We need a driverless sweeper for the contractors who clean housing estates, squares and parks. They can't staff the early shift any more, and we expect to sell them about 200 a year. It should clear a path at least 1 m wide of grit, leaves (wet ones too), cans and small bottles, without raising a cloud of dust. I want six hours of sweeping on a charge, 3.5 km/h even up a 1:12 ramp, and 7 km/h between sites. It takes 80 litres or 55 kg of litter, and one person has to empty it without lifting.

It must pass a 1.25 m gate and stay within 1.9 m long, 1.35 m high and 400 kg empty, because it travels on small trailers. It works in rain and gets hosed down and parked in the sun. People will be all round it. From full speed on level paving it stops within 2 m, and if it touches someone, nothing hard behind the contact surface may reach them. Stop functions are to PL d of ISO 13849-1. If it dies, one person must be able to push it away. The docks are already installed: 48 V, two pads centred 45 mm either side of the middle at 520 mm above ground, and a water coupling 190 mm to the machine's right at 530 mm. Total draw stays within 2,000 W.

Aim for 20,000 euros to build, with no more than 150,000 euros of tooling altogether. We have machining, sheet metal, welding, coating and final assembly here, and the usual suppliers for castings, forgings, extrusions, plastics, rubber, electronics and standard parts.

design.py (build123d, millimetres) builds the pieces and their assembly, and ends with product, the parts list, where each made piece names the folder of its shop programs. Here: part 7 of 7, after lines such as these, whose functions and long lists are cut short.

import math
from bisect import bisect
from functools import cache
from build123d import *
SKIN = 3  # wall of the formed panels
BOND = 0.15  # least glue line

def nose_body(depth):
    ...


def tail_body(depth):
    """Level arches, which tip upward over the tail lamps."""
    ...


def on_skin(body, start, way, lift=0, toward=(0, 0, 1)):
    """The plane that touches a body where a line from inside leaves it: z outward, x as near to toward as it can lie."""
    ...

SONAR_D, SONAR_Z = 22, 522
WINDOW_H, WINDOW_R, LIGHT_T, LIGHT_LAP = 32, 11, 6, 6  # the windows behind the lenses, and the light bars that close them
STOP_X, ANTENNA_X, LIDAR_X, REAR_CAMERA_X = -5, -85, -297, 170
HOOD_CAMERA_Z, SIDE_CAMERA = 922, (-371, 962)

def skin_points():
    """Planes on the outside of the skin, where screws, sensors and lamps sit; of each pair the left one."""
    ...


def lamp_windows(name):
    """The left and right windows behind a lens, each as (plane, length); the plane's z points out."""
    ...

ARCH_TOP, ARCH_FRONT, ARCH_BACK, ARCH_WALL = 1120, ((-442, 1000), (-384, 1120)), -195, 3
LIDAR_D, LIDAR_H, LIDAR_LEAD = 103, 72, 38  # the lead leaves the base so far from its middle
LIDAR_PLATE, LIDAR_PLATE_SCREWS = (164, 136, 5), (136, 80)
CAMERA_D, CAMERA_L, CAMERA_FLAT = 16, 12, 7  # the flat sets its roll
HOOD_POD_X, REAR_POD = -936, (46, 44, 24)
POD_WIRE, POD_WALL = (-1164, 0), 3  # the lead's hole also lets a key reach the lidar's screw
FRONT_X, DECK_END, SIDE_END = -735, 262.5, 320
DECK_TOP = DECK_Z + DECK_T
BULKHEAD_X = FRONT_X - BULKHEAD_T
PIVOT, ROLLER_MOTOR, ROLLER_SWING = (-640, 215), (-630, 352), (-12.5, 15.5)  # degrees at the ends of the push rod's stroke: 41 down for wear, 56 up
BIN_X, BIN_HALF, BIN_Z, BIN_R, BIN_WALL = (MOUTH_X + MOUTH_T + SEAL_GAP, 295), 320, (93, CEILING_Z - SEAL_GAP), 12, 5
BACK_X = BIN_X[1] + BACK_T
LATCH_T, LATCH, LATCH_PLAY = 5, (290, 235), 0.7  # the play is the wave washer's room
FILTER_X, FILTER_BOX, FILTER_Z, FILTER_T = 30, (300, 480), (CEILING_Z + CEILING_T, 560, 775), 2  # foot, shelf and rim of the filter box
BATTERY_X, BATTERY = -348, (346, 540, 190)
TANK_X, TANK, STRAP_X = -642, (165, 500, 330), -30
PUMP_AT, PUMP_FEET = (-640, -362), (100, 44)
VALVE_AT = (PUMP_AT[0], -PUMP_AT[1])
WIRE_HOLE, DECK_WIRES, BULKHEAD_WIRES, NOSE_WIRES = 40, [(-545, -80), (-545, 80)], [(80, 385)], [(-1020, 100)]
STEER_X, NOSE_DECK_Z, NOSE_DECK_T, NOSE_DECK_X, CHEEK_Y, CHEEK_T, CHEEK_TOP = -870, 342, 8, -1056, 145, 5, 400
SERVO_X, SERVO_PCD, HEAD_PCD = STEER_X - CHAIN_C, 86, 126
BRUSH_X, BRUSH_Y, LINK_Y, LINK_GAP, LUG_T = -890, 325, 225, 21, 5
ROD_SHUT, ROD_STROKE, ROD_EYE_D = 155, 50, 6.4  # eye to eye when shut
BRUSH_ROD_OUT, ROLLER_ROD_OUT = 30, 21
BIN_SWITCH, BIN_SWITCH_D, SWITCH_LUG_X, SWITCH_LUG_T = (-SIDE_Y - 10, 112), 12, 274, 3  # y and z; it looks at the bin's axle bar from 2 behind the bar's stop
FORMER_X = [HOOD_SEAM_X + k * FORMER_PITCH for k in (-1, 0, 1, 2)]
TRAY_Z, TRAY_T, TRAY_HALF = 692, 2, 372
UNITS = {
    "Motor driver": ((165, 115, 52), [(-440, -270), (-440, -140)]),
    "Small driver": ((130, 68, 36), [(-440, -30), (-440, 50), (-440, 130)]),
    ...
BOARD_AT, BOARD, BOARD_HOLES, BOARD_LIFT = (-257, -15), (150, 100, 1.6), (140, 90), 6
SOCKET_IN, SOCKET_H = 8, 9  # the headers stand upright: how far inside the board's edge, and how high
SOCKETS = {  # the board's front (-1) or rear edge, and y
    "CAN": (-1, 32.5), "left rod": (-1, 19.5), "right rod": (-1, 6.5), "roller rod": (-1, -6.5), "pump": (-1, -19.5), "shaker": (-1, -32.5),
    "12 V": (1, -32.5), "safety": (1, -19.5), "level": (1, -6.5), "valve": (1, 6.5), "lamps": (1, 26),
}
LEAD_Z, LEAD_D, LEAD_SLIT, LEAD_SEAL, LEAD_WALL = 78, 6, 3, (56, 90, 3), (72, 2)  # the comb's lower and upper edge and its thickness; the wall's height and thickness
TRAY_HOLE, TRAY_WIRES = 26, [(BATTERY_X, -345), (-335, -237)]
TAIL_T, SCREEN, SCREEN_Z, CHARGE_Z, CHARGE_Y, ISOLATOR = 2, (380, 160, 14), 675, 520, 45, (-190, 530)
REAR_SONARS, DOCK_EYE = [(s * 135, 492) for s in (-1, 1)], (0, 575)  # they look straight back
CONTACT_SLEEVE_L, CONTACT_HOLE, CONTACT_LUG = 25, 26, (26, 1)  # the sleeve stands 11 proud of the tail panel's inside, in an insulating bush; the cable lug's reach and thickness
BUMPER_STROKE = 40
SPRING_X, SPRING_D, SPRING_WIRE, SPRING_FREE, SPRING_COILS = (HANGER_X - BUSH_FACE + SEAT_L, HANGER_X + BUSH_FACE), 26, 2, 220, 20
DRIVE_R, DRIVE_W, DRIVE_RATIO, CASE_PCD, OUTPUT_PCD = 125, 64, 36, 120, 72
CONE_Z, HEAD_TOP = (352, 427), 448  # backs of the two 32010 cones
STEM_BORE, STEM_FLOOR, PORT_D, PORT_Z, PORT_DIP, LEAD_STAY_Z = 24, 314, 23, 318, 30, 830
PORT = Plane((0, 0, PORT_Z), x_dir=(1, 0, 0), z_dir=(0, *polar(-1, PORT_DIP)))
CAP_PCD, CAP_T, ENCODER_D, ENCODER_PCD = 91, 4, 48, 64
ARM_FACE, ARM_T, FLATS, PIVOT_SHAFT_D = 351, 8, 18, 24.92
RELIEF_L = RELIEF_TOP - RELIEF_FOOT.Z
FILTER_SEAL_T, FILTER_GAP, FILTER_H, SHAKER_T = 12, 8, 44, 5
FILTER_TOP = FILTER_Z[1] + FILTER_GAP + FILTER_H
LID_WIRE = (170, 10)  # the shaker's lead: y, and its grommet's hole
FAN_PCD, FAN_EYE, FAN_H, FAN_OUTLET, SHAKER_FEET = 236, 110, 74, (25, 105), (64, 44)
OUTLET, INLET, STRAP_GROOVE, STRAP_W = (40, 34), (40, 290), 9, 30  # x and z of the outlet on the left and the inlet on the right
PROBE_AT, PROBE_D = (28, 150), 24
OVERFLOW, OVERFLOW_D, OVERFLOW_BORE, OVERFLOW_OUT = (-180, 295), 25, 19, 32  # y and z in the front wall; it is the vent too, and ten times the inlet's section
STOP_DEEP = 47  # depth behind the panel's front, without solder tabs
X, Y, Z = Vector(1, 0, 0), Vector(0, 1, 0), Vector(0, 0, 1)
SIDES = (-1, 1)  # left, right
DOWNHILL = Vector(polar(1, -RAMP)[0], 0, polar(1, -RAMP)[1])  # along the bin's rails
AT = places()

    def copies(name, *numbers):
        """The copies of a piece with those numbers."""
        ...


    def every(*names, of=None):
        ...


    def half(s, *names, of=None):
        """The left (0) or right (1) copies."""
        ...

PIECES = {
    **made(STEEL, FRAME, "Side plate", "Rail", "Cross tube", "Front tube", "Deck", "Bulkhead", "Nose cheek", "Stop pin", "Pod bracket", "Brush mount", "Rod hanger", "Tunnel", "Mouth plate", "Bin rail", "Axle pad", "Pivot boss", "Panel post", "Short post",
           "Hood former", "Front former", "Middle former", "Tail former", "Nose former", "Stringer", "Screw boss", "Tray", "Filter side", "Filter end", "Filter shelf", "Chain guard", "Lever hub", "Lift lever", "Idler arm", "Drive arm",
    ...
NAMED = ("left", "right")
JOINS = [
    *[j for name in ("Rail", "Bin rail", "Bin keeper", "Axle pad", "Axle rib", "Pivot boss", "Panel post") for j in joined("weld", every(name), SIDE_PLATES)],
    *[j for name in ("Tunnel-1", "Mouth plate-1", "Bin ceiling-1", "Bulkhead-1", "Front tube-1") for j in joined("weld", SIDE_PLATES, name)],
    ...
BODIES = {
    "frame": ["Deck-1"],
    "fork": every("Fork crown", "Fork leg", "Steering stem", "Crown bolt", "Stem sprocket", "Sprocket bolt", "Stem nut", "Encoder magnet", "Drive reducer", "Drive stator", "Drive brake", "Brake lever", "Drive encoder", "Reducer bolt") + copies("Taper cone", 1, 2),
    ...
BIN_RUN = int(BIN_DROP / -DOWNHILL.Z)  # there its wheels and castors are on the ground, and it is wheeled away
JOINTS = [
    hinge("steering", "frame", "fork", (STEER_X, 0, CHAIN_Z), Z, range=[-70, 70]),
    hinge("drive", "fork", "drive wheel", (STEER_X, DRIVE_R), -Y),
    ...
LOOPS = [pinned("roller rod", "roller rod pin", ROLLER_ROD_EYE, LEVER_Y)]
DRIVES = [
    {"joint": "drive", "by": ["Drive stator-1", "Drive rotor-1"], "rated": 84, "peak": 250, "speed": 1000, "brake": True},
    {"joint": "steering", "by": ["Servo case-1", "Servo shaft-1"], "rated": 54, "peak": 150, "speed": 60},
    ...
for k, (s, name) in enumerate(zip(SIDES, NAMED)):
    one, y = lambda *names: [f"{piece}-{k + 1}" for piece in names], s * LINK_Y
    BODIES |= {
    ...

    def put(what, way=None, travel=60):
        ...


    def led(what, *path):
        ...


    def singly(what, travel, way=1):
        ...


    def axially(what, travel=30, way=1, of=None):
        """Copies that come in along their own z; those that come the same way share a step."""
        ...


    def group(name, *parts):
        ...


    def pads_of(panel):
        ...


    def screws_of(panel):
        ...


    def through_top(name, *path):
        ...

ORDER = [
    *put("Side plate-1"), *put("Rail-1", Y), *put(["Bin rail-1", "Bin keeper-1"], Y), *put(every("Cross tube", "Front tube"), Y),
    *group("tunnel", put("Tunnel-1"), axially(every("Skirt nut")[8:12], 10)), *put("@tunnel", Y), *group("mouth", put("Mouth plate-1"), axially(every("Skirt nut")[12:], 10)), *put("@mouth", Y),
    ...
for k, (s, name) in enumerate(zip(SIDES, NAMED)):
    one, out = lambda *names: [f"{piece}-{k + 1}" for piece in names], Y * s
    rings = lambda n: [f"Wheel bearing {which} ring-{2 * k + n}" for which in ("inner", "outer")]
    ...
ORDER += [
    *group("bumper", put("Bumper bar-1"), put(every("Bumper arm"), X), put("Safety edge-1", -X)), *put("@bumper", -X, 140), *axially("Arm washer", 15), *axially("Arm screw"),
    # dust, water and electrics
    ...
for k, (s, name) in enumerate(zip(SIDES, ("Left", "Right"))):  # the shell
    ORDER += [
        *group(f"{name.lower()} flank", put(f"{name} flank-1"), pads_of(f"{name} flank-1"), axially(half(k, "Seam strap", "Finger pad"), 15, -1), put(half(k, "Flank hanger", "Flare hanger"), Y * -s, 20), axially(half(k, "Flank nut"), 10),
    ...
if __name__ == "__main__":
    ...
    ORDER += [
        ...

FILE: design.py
        *group("roof", put("Roof-1"), pads_of("Roof-1"), put("Hood seal-1", -Z), put("Stop bracket-1", -Z), put("@arch", Z), put("Left camera pod-1", (0, -1, 1)), put("Right camera pod-1", (0, 1, 1)), axially(copies("Camera", 2, 3)),
               axially(every("Stop button", "Stop head"), of="Stop button"), axially("Stop nut", 70, -1), axially("Stop contacts", 30, -1, of="Stop button"), axially("Antenna"), axially("Antenna nut")), *put("@roof", Z, 220), *singly(screws_of("Roof-1"), 120),
        *group("hood", put("Hood-1"), axially("Hood stud", 15, -1), put("Hood camera pod-1", (-1, 0, 1)), axially(["Camera-1"])), *led("@hood", (-28, 0, 0), (-130, 0, 325)), *axially("Hood screw"),
        *put(every("Left door", "Left roller door"), -Y), *put(every("Right door", "Right roller door"), Y), *axially("Door screw"),
        *group("bin back", put("Bin back-1"), put(every("Bin handle", "Bin bar", "Latch stud", "Latch stop"), X), put(every("Bin fork"), -X)),
        *group("bin", put("Bin-1"), put("@bin back", X, 120), axially("Bin bolt"), *[through_top(name, (-130, 0, 0)) for name in ("Bin washer", "Bin nut")], axially("Bin bung"),
               put("Castor plate-1", -Z), *[put(half(k, "Castor top", "Castor fork", "Castor wheel"), -Z) for k in (0, 1)], axially("Castor bolt"), *[through_top(name, (0, 0, 30), (80, 0, 0)) for name in ("Castor washer", "Castor nut")],
               put(["Bin wheel-1", "Bin tyre-1"], -Z, 100), put(["Bin wheel-2", "Bin tyre-2"], -Z, 100), axially("Bin axle", 55), axially("Bin axle nut", 15)),
        *led("@bin", DOWNHILL * BIN_RUN, (420, 0, 0)), *[{**put(latch, X, 40)[0], "turn": {"at": [BACK_X, s * LATCH[0], LATCH[1]], "axis": [-s, 0, 0], "angle": 70}} for s, latch in zip(SIDES, every("Bin latch"))],
        *axially("Latch spring"), *axially("Latch washer"), *axially("Latch nut"),
    ]

    # ---------------------------------------------------------------- harness and hoses
    def cable(d, *runs, finish="black rubber"):
        """Runs of points, each clipped to the frame or to the body named first, with bends of over three diameters; between two runs it hangs free."""
        through = []
        for run in runs:
            body, points = (run[0], run[1:]) if isinstance(run[0], str) else ("frame", run)
            points = [Vector(p) for p in points]
            ways = [(b - a).normalized() for a, b in zip(points, points[1:])]
            stations = [(points[0], ways[0])]
            for p, u, v in zip(points[1:], ways, ways[1:]):
                back = 3.3 * d * math.tan(math.radians(u.get_angle(v)) / 2)
                stations += [(p - u * back, u), (p + v * back, v)]
            through += [[body, [round(c, 1) for c in p], [round(c, 3) for c in way]] for p, way in [*stations, (points[-1], ways[-1])]]
        return {"d": d, "finish": finish, "through": through}

    def walk(start, *moves):
        """Points from start on; each move names the coordinates that change."""
        points = [tuple(start)]
        for move in moves:
            points.append(tuple(move.get(axis, old) for axis, old in zip("xyz", points[-1])) if isinstance(move, dict) else tuple(move))
        return points

    def port(name, number, end, y=0, z=16):
        """On the front (-1) or rear face of a unit on the tray."""
        (length, _, _), spots = UNITS[name]
        return (spots[number][0] + end * (length / 2 - 12), spots[number][1] + y, TRAY_Z + z)

    def socket(name, aside=0):
        """From a header up, over and out through the comb."""
        end, y = SOCKETS[name]
        return walk((BOARD_AT[0] + end * (BOARD[0] / 2 - SOCKET_IN), BOARD_AT[1] + y + aside, TRAY_Z + BOARD_LIFT + BOARD[2] + SOCKET_H), to(z=TRAY_Z + LEAD_Z))

    def down_stem(d, aside, start, *moves, **more):
        """A lead of the steered wheel, so far aside in its bundle: over the tank to its stay, free to twist down the steering axis, and out by the stem's port."""
        x, out = STEER_X + aside, PORT.offset(85).origin
        return cable(d, walk(*start, to(x=x, y=0), to(z=LEAD_STAY_Z - 10)), ["fork", *walk((x, 0, CONE_Z[0]), to(z=PORT_Z), to(y=out.Y, z=out.Z), *moves)], **more)

    def lit(body, name, k, along, *depths):
        """Points behind the left (0) or right light bar of that name, so far along it."""
        window = lamp_windows(name)[k][0]
        back = on_skin(body(SKIN + BOND + LIGHT_T), window.from_local_coords((along, 0, -90)), window.z_dir)
        return [back.offset(-depth).origin for depth in depths]

    def behind(name, number, *depths, across=0):
        """Points on the axis of a fitting in the skin, so far behind its face."""
        return [(AT[name][number - 1] * Pos(across, 0, -depth)).position for depth in depths]

    def looped(name, deep, a, b, *between):
        """From the back of one lamp or sonar to the next."""
        return cable(4, [*behind(name, a, deep, deep + 30, across=4), *between, *behind(name, b, deep + 30, deep, across=-4)])

    to = dict
    RED, YELLOW, VIOLET, HOSE = "red rubber", "yellow rubber", "violet rubber", "clear"
    DROP_X, AISLE_X, WAY_Z, TOP_Z = DECK_WIRES[0][0], TRAY_WIRES[0][0], BULKHEAD_WIRES[0][1], 850  # the shaft behind the tank, the tray's aisle, the way under the deck, the way over the tank
    LEAD_TOP = LEAD_STAY_Z + 50
    OVER_HATCH = [to(x=-168), to(z=795), to(x=232), to(z=560)]  # the leads to the tail leave the filter's hatch free to swing out
    LOOP_X, HOSE_Y = BULKHEAD_X - 8, BRUSH_Y + 47  # from the bulkhead, a side brush's lead and hose hang in loops beside its links; the hose is clipped to its motor
    PLUG = (BATTERY_X, -BATTERY[1] / 2 - 20, DECK_TOP + 140)
    OUTLET_AT, ROOF_HOLE = (TANK_X + OUTLET[0], -TANK[1] / 2 - 22, DECK_TOP + OUTLET[1]), skin_points()["lidar"][0].origin
    MINUS_Z, FAN_PLUG, VALVE_Z = TRAY_Z + UNITS["Minus bar"][0][2], (FILTER_X - 42, 0, FILTER_Z[2] + FILTER_T + FAN_H + 24), DECK_TOP + 14
    cameras = [skin_points()[name][0] for name in ("hood camera", "side camera", "rear camera")]

    # Rails. 48 V, 42 A at most, 80 A fuse: battery, main fuse, isolator. Behind the contactor it feeds the two motor drivers, and through the fuse block the three small drivers (20 A) and the fan (5 A).
    #   Ahead of the contactor it feeds the converter, through the fuse block (10 A). Drivers, converter and fan return by the minus bar. Below 60 V the frame needs no earth, and neither pole lies on it.
    #   12 V, 25 A: converter. It feeds the control board (15 A fuse) and the computer, whose fused ports feed navigation unit, screen, lidars, cameras, sonars and dock eye.
    #   The board fuses its branches: safety controller 3 A, lamps and fill valve 4 A, logic 0.5 A, and behind its 16 A relay the push rods 10 A, pump and shaker 5 A.
    #   48 V, 20 A: from the charge contacts to the battery's charge port, which is dead until the dock answers.
    #   The brake chopper lies on the drivers' side of the contactor, and holds that bus to 56 V, also when the drive coasts from its weakened-field speed (1 kJ).
    # Drive motor: motor driver 1, 11 mm cable, 4 mm2; its encoder: the same driver, 6 mm cable, and from there to the safety controller; its brake: safety controller, 4 mm cable. These three are torsion cables.
    # Roller motor and its Hall sensors: motor driver 2, 11 mm cable.
    # Left brush, steering servo with its encoder, right brush: small drivers 1, 2 and 3, 7 mm cables. Fan: its own driver, two 5 mm cables, and CAN from the computer.
    # Push rods: the board's three bridges, run from end switch to end switch. Pump, shaker, lamps and fill valve: its low-side switches. 5 mm cables, 1 mm2.
    # Level probe: the board. The upper float shuts the fill valve, the lower one stops the pump.
    # Lidars, cameras and screen: computer, data with supply. Nose and flank sonars: sonar monitor. This, the other sonars, dock eye, drivers, battery, safety controller and board: CAN from the computer. Steering encoder: CAN and supply by way of small driver 2. Antenna: navigation unit.
    # Stop button, bin switch, safety edge, sonar monitor and tilt sensor: two watched channels each, to the safety controller, which also watches the drive's speed by its encoder, and holds it lower on a descent.
    #   Button or bin switch: it closes the brake and drops the board's relay at once, while the drivers slow down under control. At a standstill, or after 1 s, it takes the torque off all five,
    #   and then drops the contactor, whose mirror contact it reads. Edge: it closes the brake and stops the brushes; then it lets the robot creep backward only, until the edge is free.
    #   Without power, the brake's lever frees the wheel for pushing.
    CABLES = [
        # 48 V
        cable(7, walk(Vector(PLUG) + X * 5, to(y=TRAY_WIRES[0][1]), to(z=775), to(x=-215, y=-285), to(z=726)), finish=RED),
        cable(7, walk(port("Main fuse", 0, 1, -8), to(x=235), to(z=ISOLATOR[1]), to(y=ISOLATOR[0] - 10)), finish=RED),
        cable(7, walk((235, ISOLATOR[0], ISOLATOR[1] + 10), to(z=790), to(x=-288), to(y=-275), to(z=758)), finish=RED),
        cable(7, walk(port("Contactor", 0, -1, 15, 40), port("Motor driver", 0, 1, 0, 40)), finish=RED),
        cable(7, walk(Vector(PLUG) - X * 5, to(y=TRAY_WIRES[0][1]), to(z=760), to(x=-306), to(z=MINUS_Z))),
        cable(7, walk((-297, -345, MINUS_Z), to(z=796), to(x=-420, y=-285), to(z=744))),
        cable(7, walk((-287, -345, MINUS_Z), to(z=838), to(x=-250, y=-200), to(z=737))),
        *[cable(7, walk((x, -255, 744), to(z=775), to(y=-140), to(z=744)), finish=colour) for x, colour in ((-395, RED), (-420, "black rubber"))],
        *[cable(7, walk((x0, -305, 758), to(z=z), to(x=x1, y=-355), to(z=TRAY_Z + 30)), finish=RED) for x0, x1, z in ((-315, -235, 812), (-285, -222, 790))],
        cable(5, walk((-235, -335, TRAY_Z + 30), to(z=826), to(x=-440, y=-200), to(y=-40), to(z=728)), finish=RED),

        cable(5, walk((-455, -120, 744), to(z=768), to(y=-40), to(z=728))),
        *[cable(5, walk((x, y0, 728), to(z=768), to(y=y1), to(z=728)), finish=colour) for x, colour in ((-440, RED), (-455, "black rubber")) for y0, y1 in ((-20, 40), (60, 120))],
        cable(7, walk((-209, -335, TRAY_Z + 30), to(z=812), to(y=-200), to(z=737)), finish=RED),
        cable(5, walk((-196, -335, TRAY_Z + 30), to(z=FAN_PLUG[2]), to(y=-8), to(x=FAN_PLUG[0])), finish=RED),
        cable(5, walk((-278, -345, MINUS_Z), to(z=FAN_PLUG[2] - 8), to(y=0), to(x=FAN_PLUG[0]))),
        *[cable(5, walk(*behind("Contact lug", k, -3, across=CONTACT_LUG[0]), to(z=600 + 3 * s), to(x=195 + 3 * s), to(y=-288, z=495 + 5 * s), to(x=-200), to(z=PLUG[2] + 5 * s), to(x=PLUG[0] + 60), to(x=PLUG[0] + 28, y=-281)), finish=colour) for k, s, colour in ((1, -1, RED), (2, 1, "black rubber"))],
        *[cable(7, walk((x, -305, 744), to(z=770), to(y=-355), to(z=728)), finish=colour) for x, colour in ((-460, RED), (-480, "black rubber"))],
        # motors
        down_stem(11, -1, walk(port("Motor driver", 0, -1, 20, 30), to(x=DROP_X - 2), to(z=LEAD_TOP)), to(z=DRIVE_R + 50)),
        down_stem(6, 7.5, walk(port("Motor driver", 0, -1, 40, 30), to(x=DROP_X - 2), to(z=LEAD_TOP - 12)), to(z=235), to(y=-114, z=195), to(z=DRIVE_R + 21)),
        cable(11, walk(port("Motor driver", 1, -1, 0, 30), to(x=DROP_X - 2), to(z=640), to(y=87, z=540, x=DROP_X), to(z=425), to(x=ROLLER_MOTOR[0], y=120), to(y=-145), to(z=385)), ["cradle", *walk((ROLLER_MOTOR[0], 120, ROLLER_MOTOR[1]), to(y=ARM_FACE - 190))]),
        cable(7, walk(port("Small driver", 1, -1), to(x=DROP_X - 6), to(z=620), to(y=73, z=560), to(z=WAY_Z - 6), to(x=-925), to(z=450), to(x=SERVO_X), to(y=30))),
        *[cable(7, walk(port("Small driver", 1 + s, -1, 0, 24), to(x=-524), to(z=790), to(y=s * 290), to(x=LOOP_X), to(y=s * BRUSH_Y, z=650), to(z=440)), [f"{name} carrier", *behind("Brush motor", k, -190, across=45), *behind("Brush motor", k, -190, -165, across=20)]) for k, (s, name) in enumerate(zip(SIDES, NAMED), 1)],
        *[cable(5, walk(*socket(f"{name} rod"), to(x=-364), to(z=z), to(y=s * 275), to(x=-784), to(z=650)), [f"{name} rod housing", *[(AT["Rod housing"][k] * Pos(-38, 0, along)).position for along in (-15, 14)]]) for k, (s, name, z) in enumerate(zip(SIDES, NAMED, (804, 810)))],
        cable(5, walk(*socket("roller rod"), to(x=-368), to(z=838), to(x=DROP_X + 2), to(z=600), to(x=DROP_X + 7, y=-73, z=550), to(z=425), to(x=-500, y=-110)), ["roller rod housing", *[(AT["Rod housing"][2] * Pos(-30, y, 30)).position for y in (-50, -22)]]),
        cable(5, walk(*socket("pump"), to(x=-371), to(z=816), to(y=-305), to(x=-562), to(z=600), to(y=PUMP_AT[1], z=560), to(z=DECK_TOP + 19), to(x=PUMP_AT[0] + 55))),
        cable(5, walk(*socket("shaker"), to(x=-376), to(z=824), to(y=LID_WIRE[0]), to(x=FILTER_X), to(z=FILTER_TOP + 95), to(y=-20), to(z=FILTER_TOP + SHAKER_T + 49))),
        # 12 V and the stop circuit
        cable(6, walk(port("Converter", 0, 1, 20), to(x=-140), to(y=socket("12 V")[1][1], z=TRAY_Z + LEAD_Z), *socket("12 V")[::-1])),
        cable(6, walk(port("Converter", 0, 1, -10, 26), to(x=-130), to(y=120), port("Computer", 0, 1, -85, 26))),
        cable(5, walk(*socket("safety"), to(x=-150), to(z=804), to(y=270), to(x=-280), to(x=-350, y=330), to(z=TRAY_Z + 30), port("Safety controller", 0, 1, -8, 30)), finish=YELLOW),
        cable(5, [*walk(port("Safety controller", 0, 1, -20, 36), to(x=-366), to(z=800), to(y=250, z=925), to(x=-200, y=20), behind("Stop button", 1, STOP_DEEP + 45, across=5)[0]), *behind("Stop button", 1, STOP_DEEP, across=5)], finish=YELLOW),
        cable(4, walk(port("Safety controller", 0, -1, -20, 30), to(x=-518), to(z=770), to(y=80), to(x=DROP_X - 3), to(z=640), to(x=DROP_X + 10, z=570), to(z=WAY_Z + 8), to(x=-800), to(x=-1020, y=108), to(z=250)), ["bumper", *walk((-1100, 120, 196), to(x=-1200, z=184), to(x=-1274))], finish=YELLOW),
        cable(4, [*walk(port("Safety controller", 0, 1, 0, 20), to(x=-371), to(z=846), to(y=-300), to(x=-140), to(z=570), to(x=175, y=-418, z=540), to(z=440), to(y=BIN_SWITCH[0], z=380), to(z=BIN_SWITCH[1])), *behind("Bin switch", 1, 50)], finish=YELLOW),
        cable(5, walk(port("Safety controller", 0, 1, 8, 36), to(x=-360), to(z=832), to(y=-298), to(x=-300), to(z=758)), finish=YELLOW),
        *[cable(4, walk((-405, y0, z0), to(z=772), to(y=y1), to(z=z1)), finish=YELLOW) for y0, z0, y1, z1 in ((330, 742, 140, 728), (120, 728, 60, 728), (40, 728, -20, 728), (-40, 728, -120, 744), (-160, 744, -240, 744))],
        down_stem(4, -8.5, walk(port("Safety controller", 0, -1, -8, 36), to(x=-512), to(z=790), to(y=250, z=LEAD_TOP)), to(z=235), to(y=-92, z=205), to(z=DRIVE_R + 48), finish=YELLOW),
        cable(4, walk((-490, -230, 744), to(z=TOP_Z), to(y=300), to(y=330, z=790), to(z=742)), finish=YELLOW),
        cable(4, [port("Sonar monitor", 0, -1, 16, 22), port("Safety controller", 0, 1, 22, 22)], finish=YELLOW),
        cable(4, walk((-440, 182, TRAY_Z + 30), to(z=760), to(y=338), to(z=742)), finish=YELLOW),
        cable(5, walk(*socket("valve"), to(x=-144), to(z=816), to(y=300), to(x=VALVE_AT[0] + 10), to(z=620), to(y=VALVE_AT[1], z=580), to(z=DECK_TOP + 58))),
        cable(4, walk(*socket("level"), to(x=-138), to(z=TOP_Z + 8), to(y=PROBE_AT[1]), to(x=TANK_X + PROBE_AT[0]), *behind("Level probe", 1, -14))),
        cable(5, [*walk(*socket("lamps", -6.5), to(x=-150), to(z=TOP_Z + 5), to(x=-800), to(x=-960, y=-90, z=640)), *lit(nose_body, "head", 0, 0, 45, 0)]),
        *[cable(4, [*lit(nose_body, "head", k, 50, 0, 30), *lit(nose_body, "amber", k, -30, 30, 0)]) for k in (0, 1)],
        cable(5, [*walk(*socket("lamps", 6.5), to(x=-144), to(z=TOP_Z + 55), to(y=220), to(x=230)), *lit(tail_body, "red", 1, 0, 40, 0)]),
        cable(4, [*lit(tail_body, "red", 1, 30, 0, 30), *lit(tail_body, "red", 0, 30, 30, 0)]),
        *[cable(3, [*lit(tail_body, "red", k, -20, 0, 30), *behind("Lamp", k + 1, 45, 22)]) for k in (0, 1)],
        # sensors and CAN
        cable(4, walk(port("Computer", 0, -1, -90, 12), to(x=AISLE_X - 13), to(y=socket("CAN")[1][1], z=TRAY_Z + LEAD_Z), *socket("CAN")[::-1]), finish=VIOLET),
        cable(4, walk(port("Computer", 0, -1, -70, 24), port("Small driver", 2, 1, 5, 24)), finish=VIOLET),
        cable(4, walk(port("Computer", 0, -1, 100, 14), to(x=AISLE_X - 8), to(y=354), port("Safety controller", 0, 1, 16, 14)), finish=VIOLET),
        cable(4, walk(port("Computer", 0, 1, -60, 44), to(x=-150), to(z=FAN_PLUG[2]), to(y=8), to(x=FAN_PLUG[0])), finish=VIOLET),
        *[cable(4, walk((-475, y0, z0), to(z=765), to(y=y1), to(z=z1)), finish=VIOLET) for y0, z0, y1, z1 in ((120, 728, 60, 728), (40, 728, -20, 728), (-40, 728, -120, 744), (-160, 744, -250, 744))],
        cable(4, walk(port("Motor driver", 0, 1, 45, 30), to(x=AISLE_X), (*TRAY_WIRES[1], TRAY_Z + 14), to(z=676), to(y=-281), to(z=PLUG[2] + 13)), finish=VIOLET),
        cable(4, walk(port("Small driver", 1, -1, 20), to(x=DROP_X - 10), to(z=620), to(y=83, z=570), to(z=WAY_Z), to(x=-790), to(z=490), to(x=STEER_X, y=(ENCODER_D + STEM_BORE) / 4), to(z=HEAD_TOP + CAP_T + 16)), finish=VIOLET),
        cable(6, walk(port("Computer", 0, -1, 45, 22), port("Navigation unit", 0, 1, 0, 22)), finish="blue rubber"),
        cable(6, [*walk(port("Computer", 0, -1, -40, 44), to(x=DROP_X + 2), to(z=640), to(x=DROP_X + 6, y=70, z=570), to(z=WAY_Z - 8), to(x=-700, y=87), to(x=-900), to(x=-1020, y=94), to(z=195), to(x=POD_WIRE[0] + 2, y=0)), *behind("Lidar", 2, 30, 0, across=LIDAR_LEAD)], finish="blue rubber"),
        cable(6, walk(port("Computer", 0, 1, -40, 44), to(x=-140), to(z=880), to(x=ROOF_HOLE.X, y=ROOF_HOLE.Y), to(z=ROOF_HOLE.Z + 12), to(x=LIDAR_X + LIDAR_LEAD, y=-106, z=ARCH_TOP - 22), to(y=-66, z=ARCH_TOP - 8), to(y=-10), to(y=0, z=ARCH_TOP + LIDAR_PLATE[2])), finish="blue rubber"),
        cable(3, [*walk(port("Computer", 0, -1, -20, 44), to(x=-350), to(z=HOOD_CAMERA_Z - 25), to(x=-850, y=0), cameras[0].offset(-20).origin), cameras[0].offset(3).origin, *behind("Camera", 1, CAMERA_L)]),
        *[cable(3, [*walk(port("Computer", 0, -1, 10 * k, 44), to(x=-345), to(z=905)), *behind("Camera", k, 70, CAMERA_L)]) for k in (2, 3)],
        cable(3, [*walk(port("Computer", 0, 1, 20, 44), to(x=-132), to(z=935), to(x=REAR_CAMERA_X, y=0)), *behind("Camera", 4, REAR_POD[0] / 2, CAMERA_L)]),
        cable(6, walk(port("Computer", 0, 1, 0, 44), to(x=-140), to(z=795), to(x=236), to(z=SCREEN_Z), to(y=0), to(x=DECK_END + TAIL_T))),
        cable(4, [*walk(port("Navigation unit", 0, 1, 30, 22), to(x=-360), to(z=935), to(x=ANTENNA_X - 2, y=0)), *behind("Antenna", 1, 14)]),
        cable(4, walk((-220, 300, 760), to(z=780), to(y=344), to(z=726)), finish=VIOLET),
        cable(4, [*walk((-290, 344, 726), to(z=770), to(x=-340, y=290), to(x=-860), to(z=560)), *behind("Sonar", 6, 50, 20, across=4)], finish=VIOLET),
        *[looped("Sonar", 20, a, b) for a, b in ((4, 3), (1, 2))], looped("Sonar", 20, 3, 1, (-1055, 60, 560), (-1055, -60, 560)),
        *[looped("Sonar", 20, a, b, (FORMER_X[0], s * 290, SONAR_Z + 30)) for a, b, s in ((6, 4, 1), (2, 5, -1))],
        cable(4, [*walk(port("Computer", 0, 1, 80, 44), *OVER_HATCH, to(y=385, z=SONAR_Z + 10)), *behind("Sonar", 9, 70, 20, across=4)], finish=VIOLET),
        cable(4, [*walk(port("Computer", 0, 1, 70, 44), *OVER_HATCH, to(x=200, z=520), to(y=REAR_SONARS[1][0] + 4, z=REAR_SONARS[1][1])), *behind("Sonar", 12, 20, across=4)], finish=VIOLET),
        *[cable(4, [*behind("Sonar", n, 20, 50, across=-4 * s), *behind("Dock eye", 1, 50, 20, across=4 * s)]) for n, s in zip((11, 12), SIDES)],
        cable(4, [*behind("Sonar", 11, 20, 50, across=-4), (235, -290, 500), (235, -385, 500), *behind("Sonar", 7, 70, 20, across=4)]),
        *[cable(4, [*behind("Sonar", n, 20, 76, across=4), (232, s * 418, 490), (175, s * 418, 425), *behind("Sonar", n + 1, 50, 20, across=-4)]) for n, s in zip((7, 9), SIDES)],
        # water: in from the tail by the fill valve, by the overflow to the ground, and through the pump to the nozzles
        cable(10, walk(*behind("Fill coupling", 1, 30), to(x=198), to(y=290), to(x=VALVE_AT[0] - 80), to(y=VALVE_AT[1], z=VALVE_Z), to(x=VALVE_AT[0] - 38)), finish=HOSE),
        cable(10, walk((VALVE_AT[0] + 38, VALVE_AT[1], VALVE_Z), to(x=VALVE_AT[0] + 74), to(z=550), to(x=TANK_X + INLET[0], y=312, z=640), to(z=DECK_TOP + INLET[1]), *behind("Tank fitting", 2, -22)), finish=HOSE),
        cable(OVERFLOW_D, walk(*behind("Overflow elbow", 1, -OVERFLOW_OUT, across=45), to(z=680), to(y=-305, z=560), to(z=230)), finish=HOSE),
        cable(10, walk(OUTLET_AT, to(y=-306), to(x=PUMP_AT[0] - 40), to(y=PUMP_AT[1] + 16)), finish=HOSE),
        *[cable(8, walk((PUMP_AT[0] - 54, PUMP_AT[1] + 6 * s, DECK_TOP + 30 + 6 * s), *([to(x=-780), to(z=630), to(y=HOSE_Y), to(x=LOOP_X, z=500)] if s > 0 else [to(x=LOOP_X, y=-HOSE_Y)]), to(z=385)),
                [f"{name} carrier", *walk((BRUSH_X, s * HOSE_Y, 320), to(x=-960)), *behind("Nozzle", k, -130, -22)], finish=HOSE) for k, (s, name) in enumerate(zip(SIDES, NAMED), 1)],
    ]

    product = {
        "name": "Driverless outdoor sweeper",
        "yearly": 200,
        "pieces": PIECES,
        "bodies": BODIES,
        "joins": JOINS,
        "joints": JOINTS,
        "loops": LOOPS,
        "bends": [["Throat seal-1", "Bin-1"]],
        "stops": [
            {"joint": "bumper", "at": 0, "between": ["Spring seat-1", "Guide bush-1"]},
            {"joint": "bumper", "at": BUMPER_STROKE, "between": ["Bumper arm-1", "Bumper hanger-1"]},
            {"joint": "bin", "at": 0, "between": ["Bin bar-1", "Side plate-1"]},
        ],
        "springs": [{"copy": copy, "from": ["bumper", list(behind("Bumper spring", k, 0)[0])], "to": ["frame", list(behind("Bumper spring", k, SPRING_X[0] - SPRING_X[1])[0])]} for k, copy in enumerate(every("Bumper spring"), 1)]
        + [{"copy": f"Relief spring-{k}", "from": [f"{name} carrier", list(behind("Relief spring", k, 0)[0])], "to": ["frame", list(behind("Relief spring", k, -RELIEF_L)[0])]} for k, name in enumerate(NAMED, 1)],
        "couples": [
            {"follows": "drive rotor", "drive": "drive", "ratio": DRIVE_RATIO, "between": ["Drive rotor-1", "Drive output-1"], "unit": True},
            {"follows": "steering servo", "drive": "steering", "between": ["Servo sprocket-1", "Stem sprocket-1"], "belt": "Chain-1"},
            {"follows": "roller rotor", "drive": "roller", "between": ["Motor pulley-1", "Roller pulley-1"], "belt": "Roller belt-1"},
        ],
        "drives": DRIVES,
        "rolls": {"along": [-1, 0, 0], "wheels": [["drive", "Drive tyre-1"], ["left wheel", "Rear tyre-1"], ["right wheel", "Rear tyre-2"]], "driven_by": "drive"},
        "tools": [{"on": "Bin-1", "at": [0, 0, BIN_Z[0] + BIN_WALL], "payload_kg": 55}],
        "carries": [{"on": ["Bin-1"], "newtons": 550}, {"on": ["Tank-1"], "newtons": 250}],
        "cables": CABLES,
        "order": ORDER,
        "show": [
            {"move": {"left brush lift": -BRUSH_ROD_OUT, "right brush lift": -BRUSH_ROD_OUT, "roller lift": ROD_STROKE - ROLLER_ROD_OUT, **{f"{name} float.slide": 0 for name in ("left brush", "right brush", "roller")}}, "seconds": 1},
            {"move": {"left brush lift": 0, "right brush lift": 0, "roller lift": 0}, "light": True, "seconds": 0.8},
            {"move": {**{f"{name} brush {joint}": ROD_STROKE - BRUSH_ROD_OUT for name in NAMED for joint in ("lift", "float.slide")}, "roller lift": -ROLLER_ROD_OUT, "roller float.slide": ROLLER_ROD_OUT}, "seconds": 0.4},
            {"move": {"drive": 360, "roller": 1620, "left brush": 540, "right brush": 540, "fan": 2880}, "seconds": 2.5, "steady": True},
            {"move": {"steering": 45, "roller": 2160, "left brush": 720, "right brush": 720, "fan": 3600}, "seconds": 0.8},
            {"move": {"steering": -45, "roller": 2880, "left brush": 900, "right brush": 900, "shaker": 1440}, "seconds": 1},
            {"move": {"steering": 0, "left latch": 90, "right latch": 90}, "seconds": 0.6},
            {"move": {"bin": BIN_RUN}, "seconds": 1},
        ],
        "spec": {
            "size": [1660, 1100, 1197],
            "grams": 320000,
            "volts": 48, "watts": 2000, "run_hours": 6,  # 2000 W uphill with everything running; sweeping takes 1000 W, for which nine tenths of the 6.7 kWh last 6 h
            "flows": [{"of": "water", "bar": 0.04, "in": list(behind("Tank fitting", 2, -20)[0]), "out": list(behind("Tank fitting", 1, -20)[0]), "bore": 5}],  # through the tank, which the overflow vents; the hoses lead on from there
        },
    }
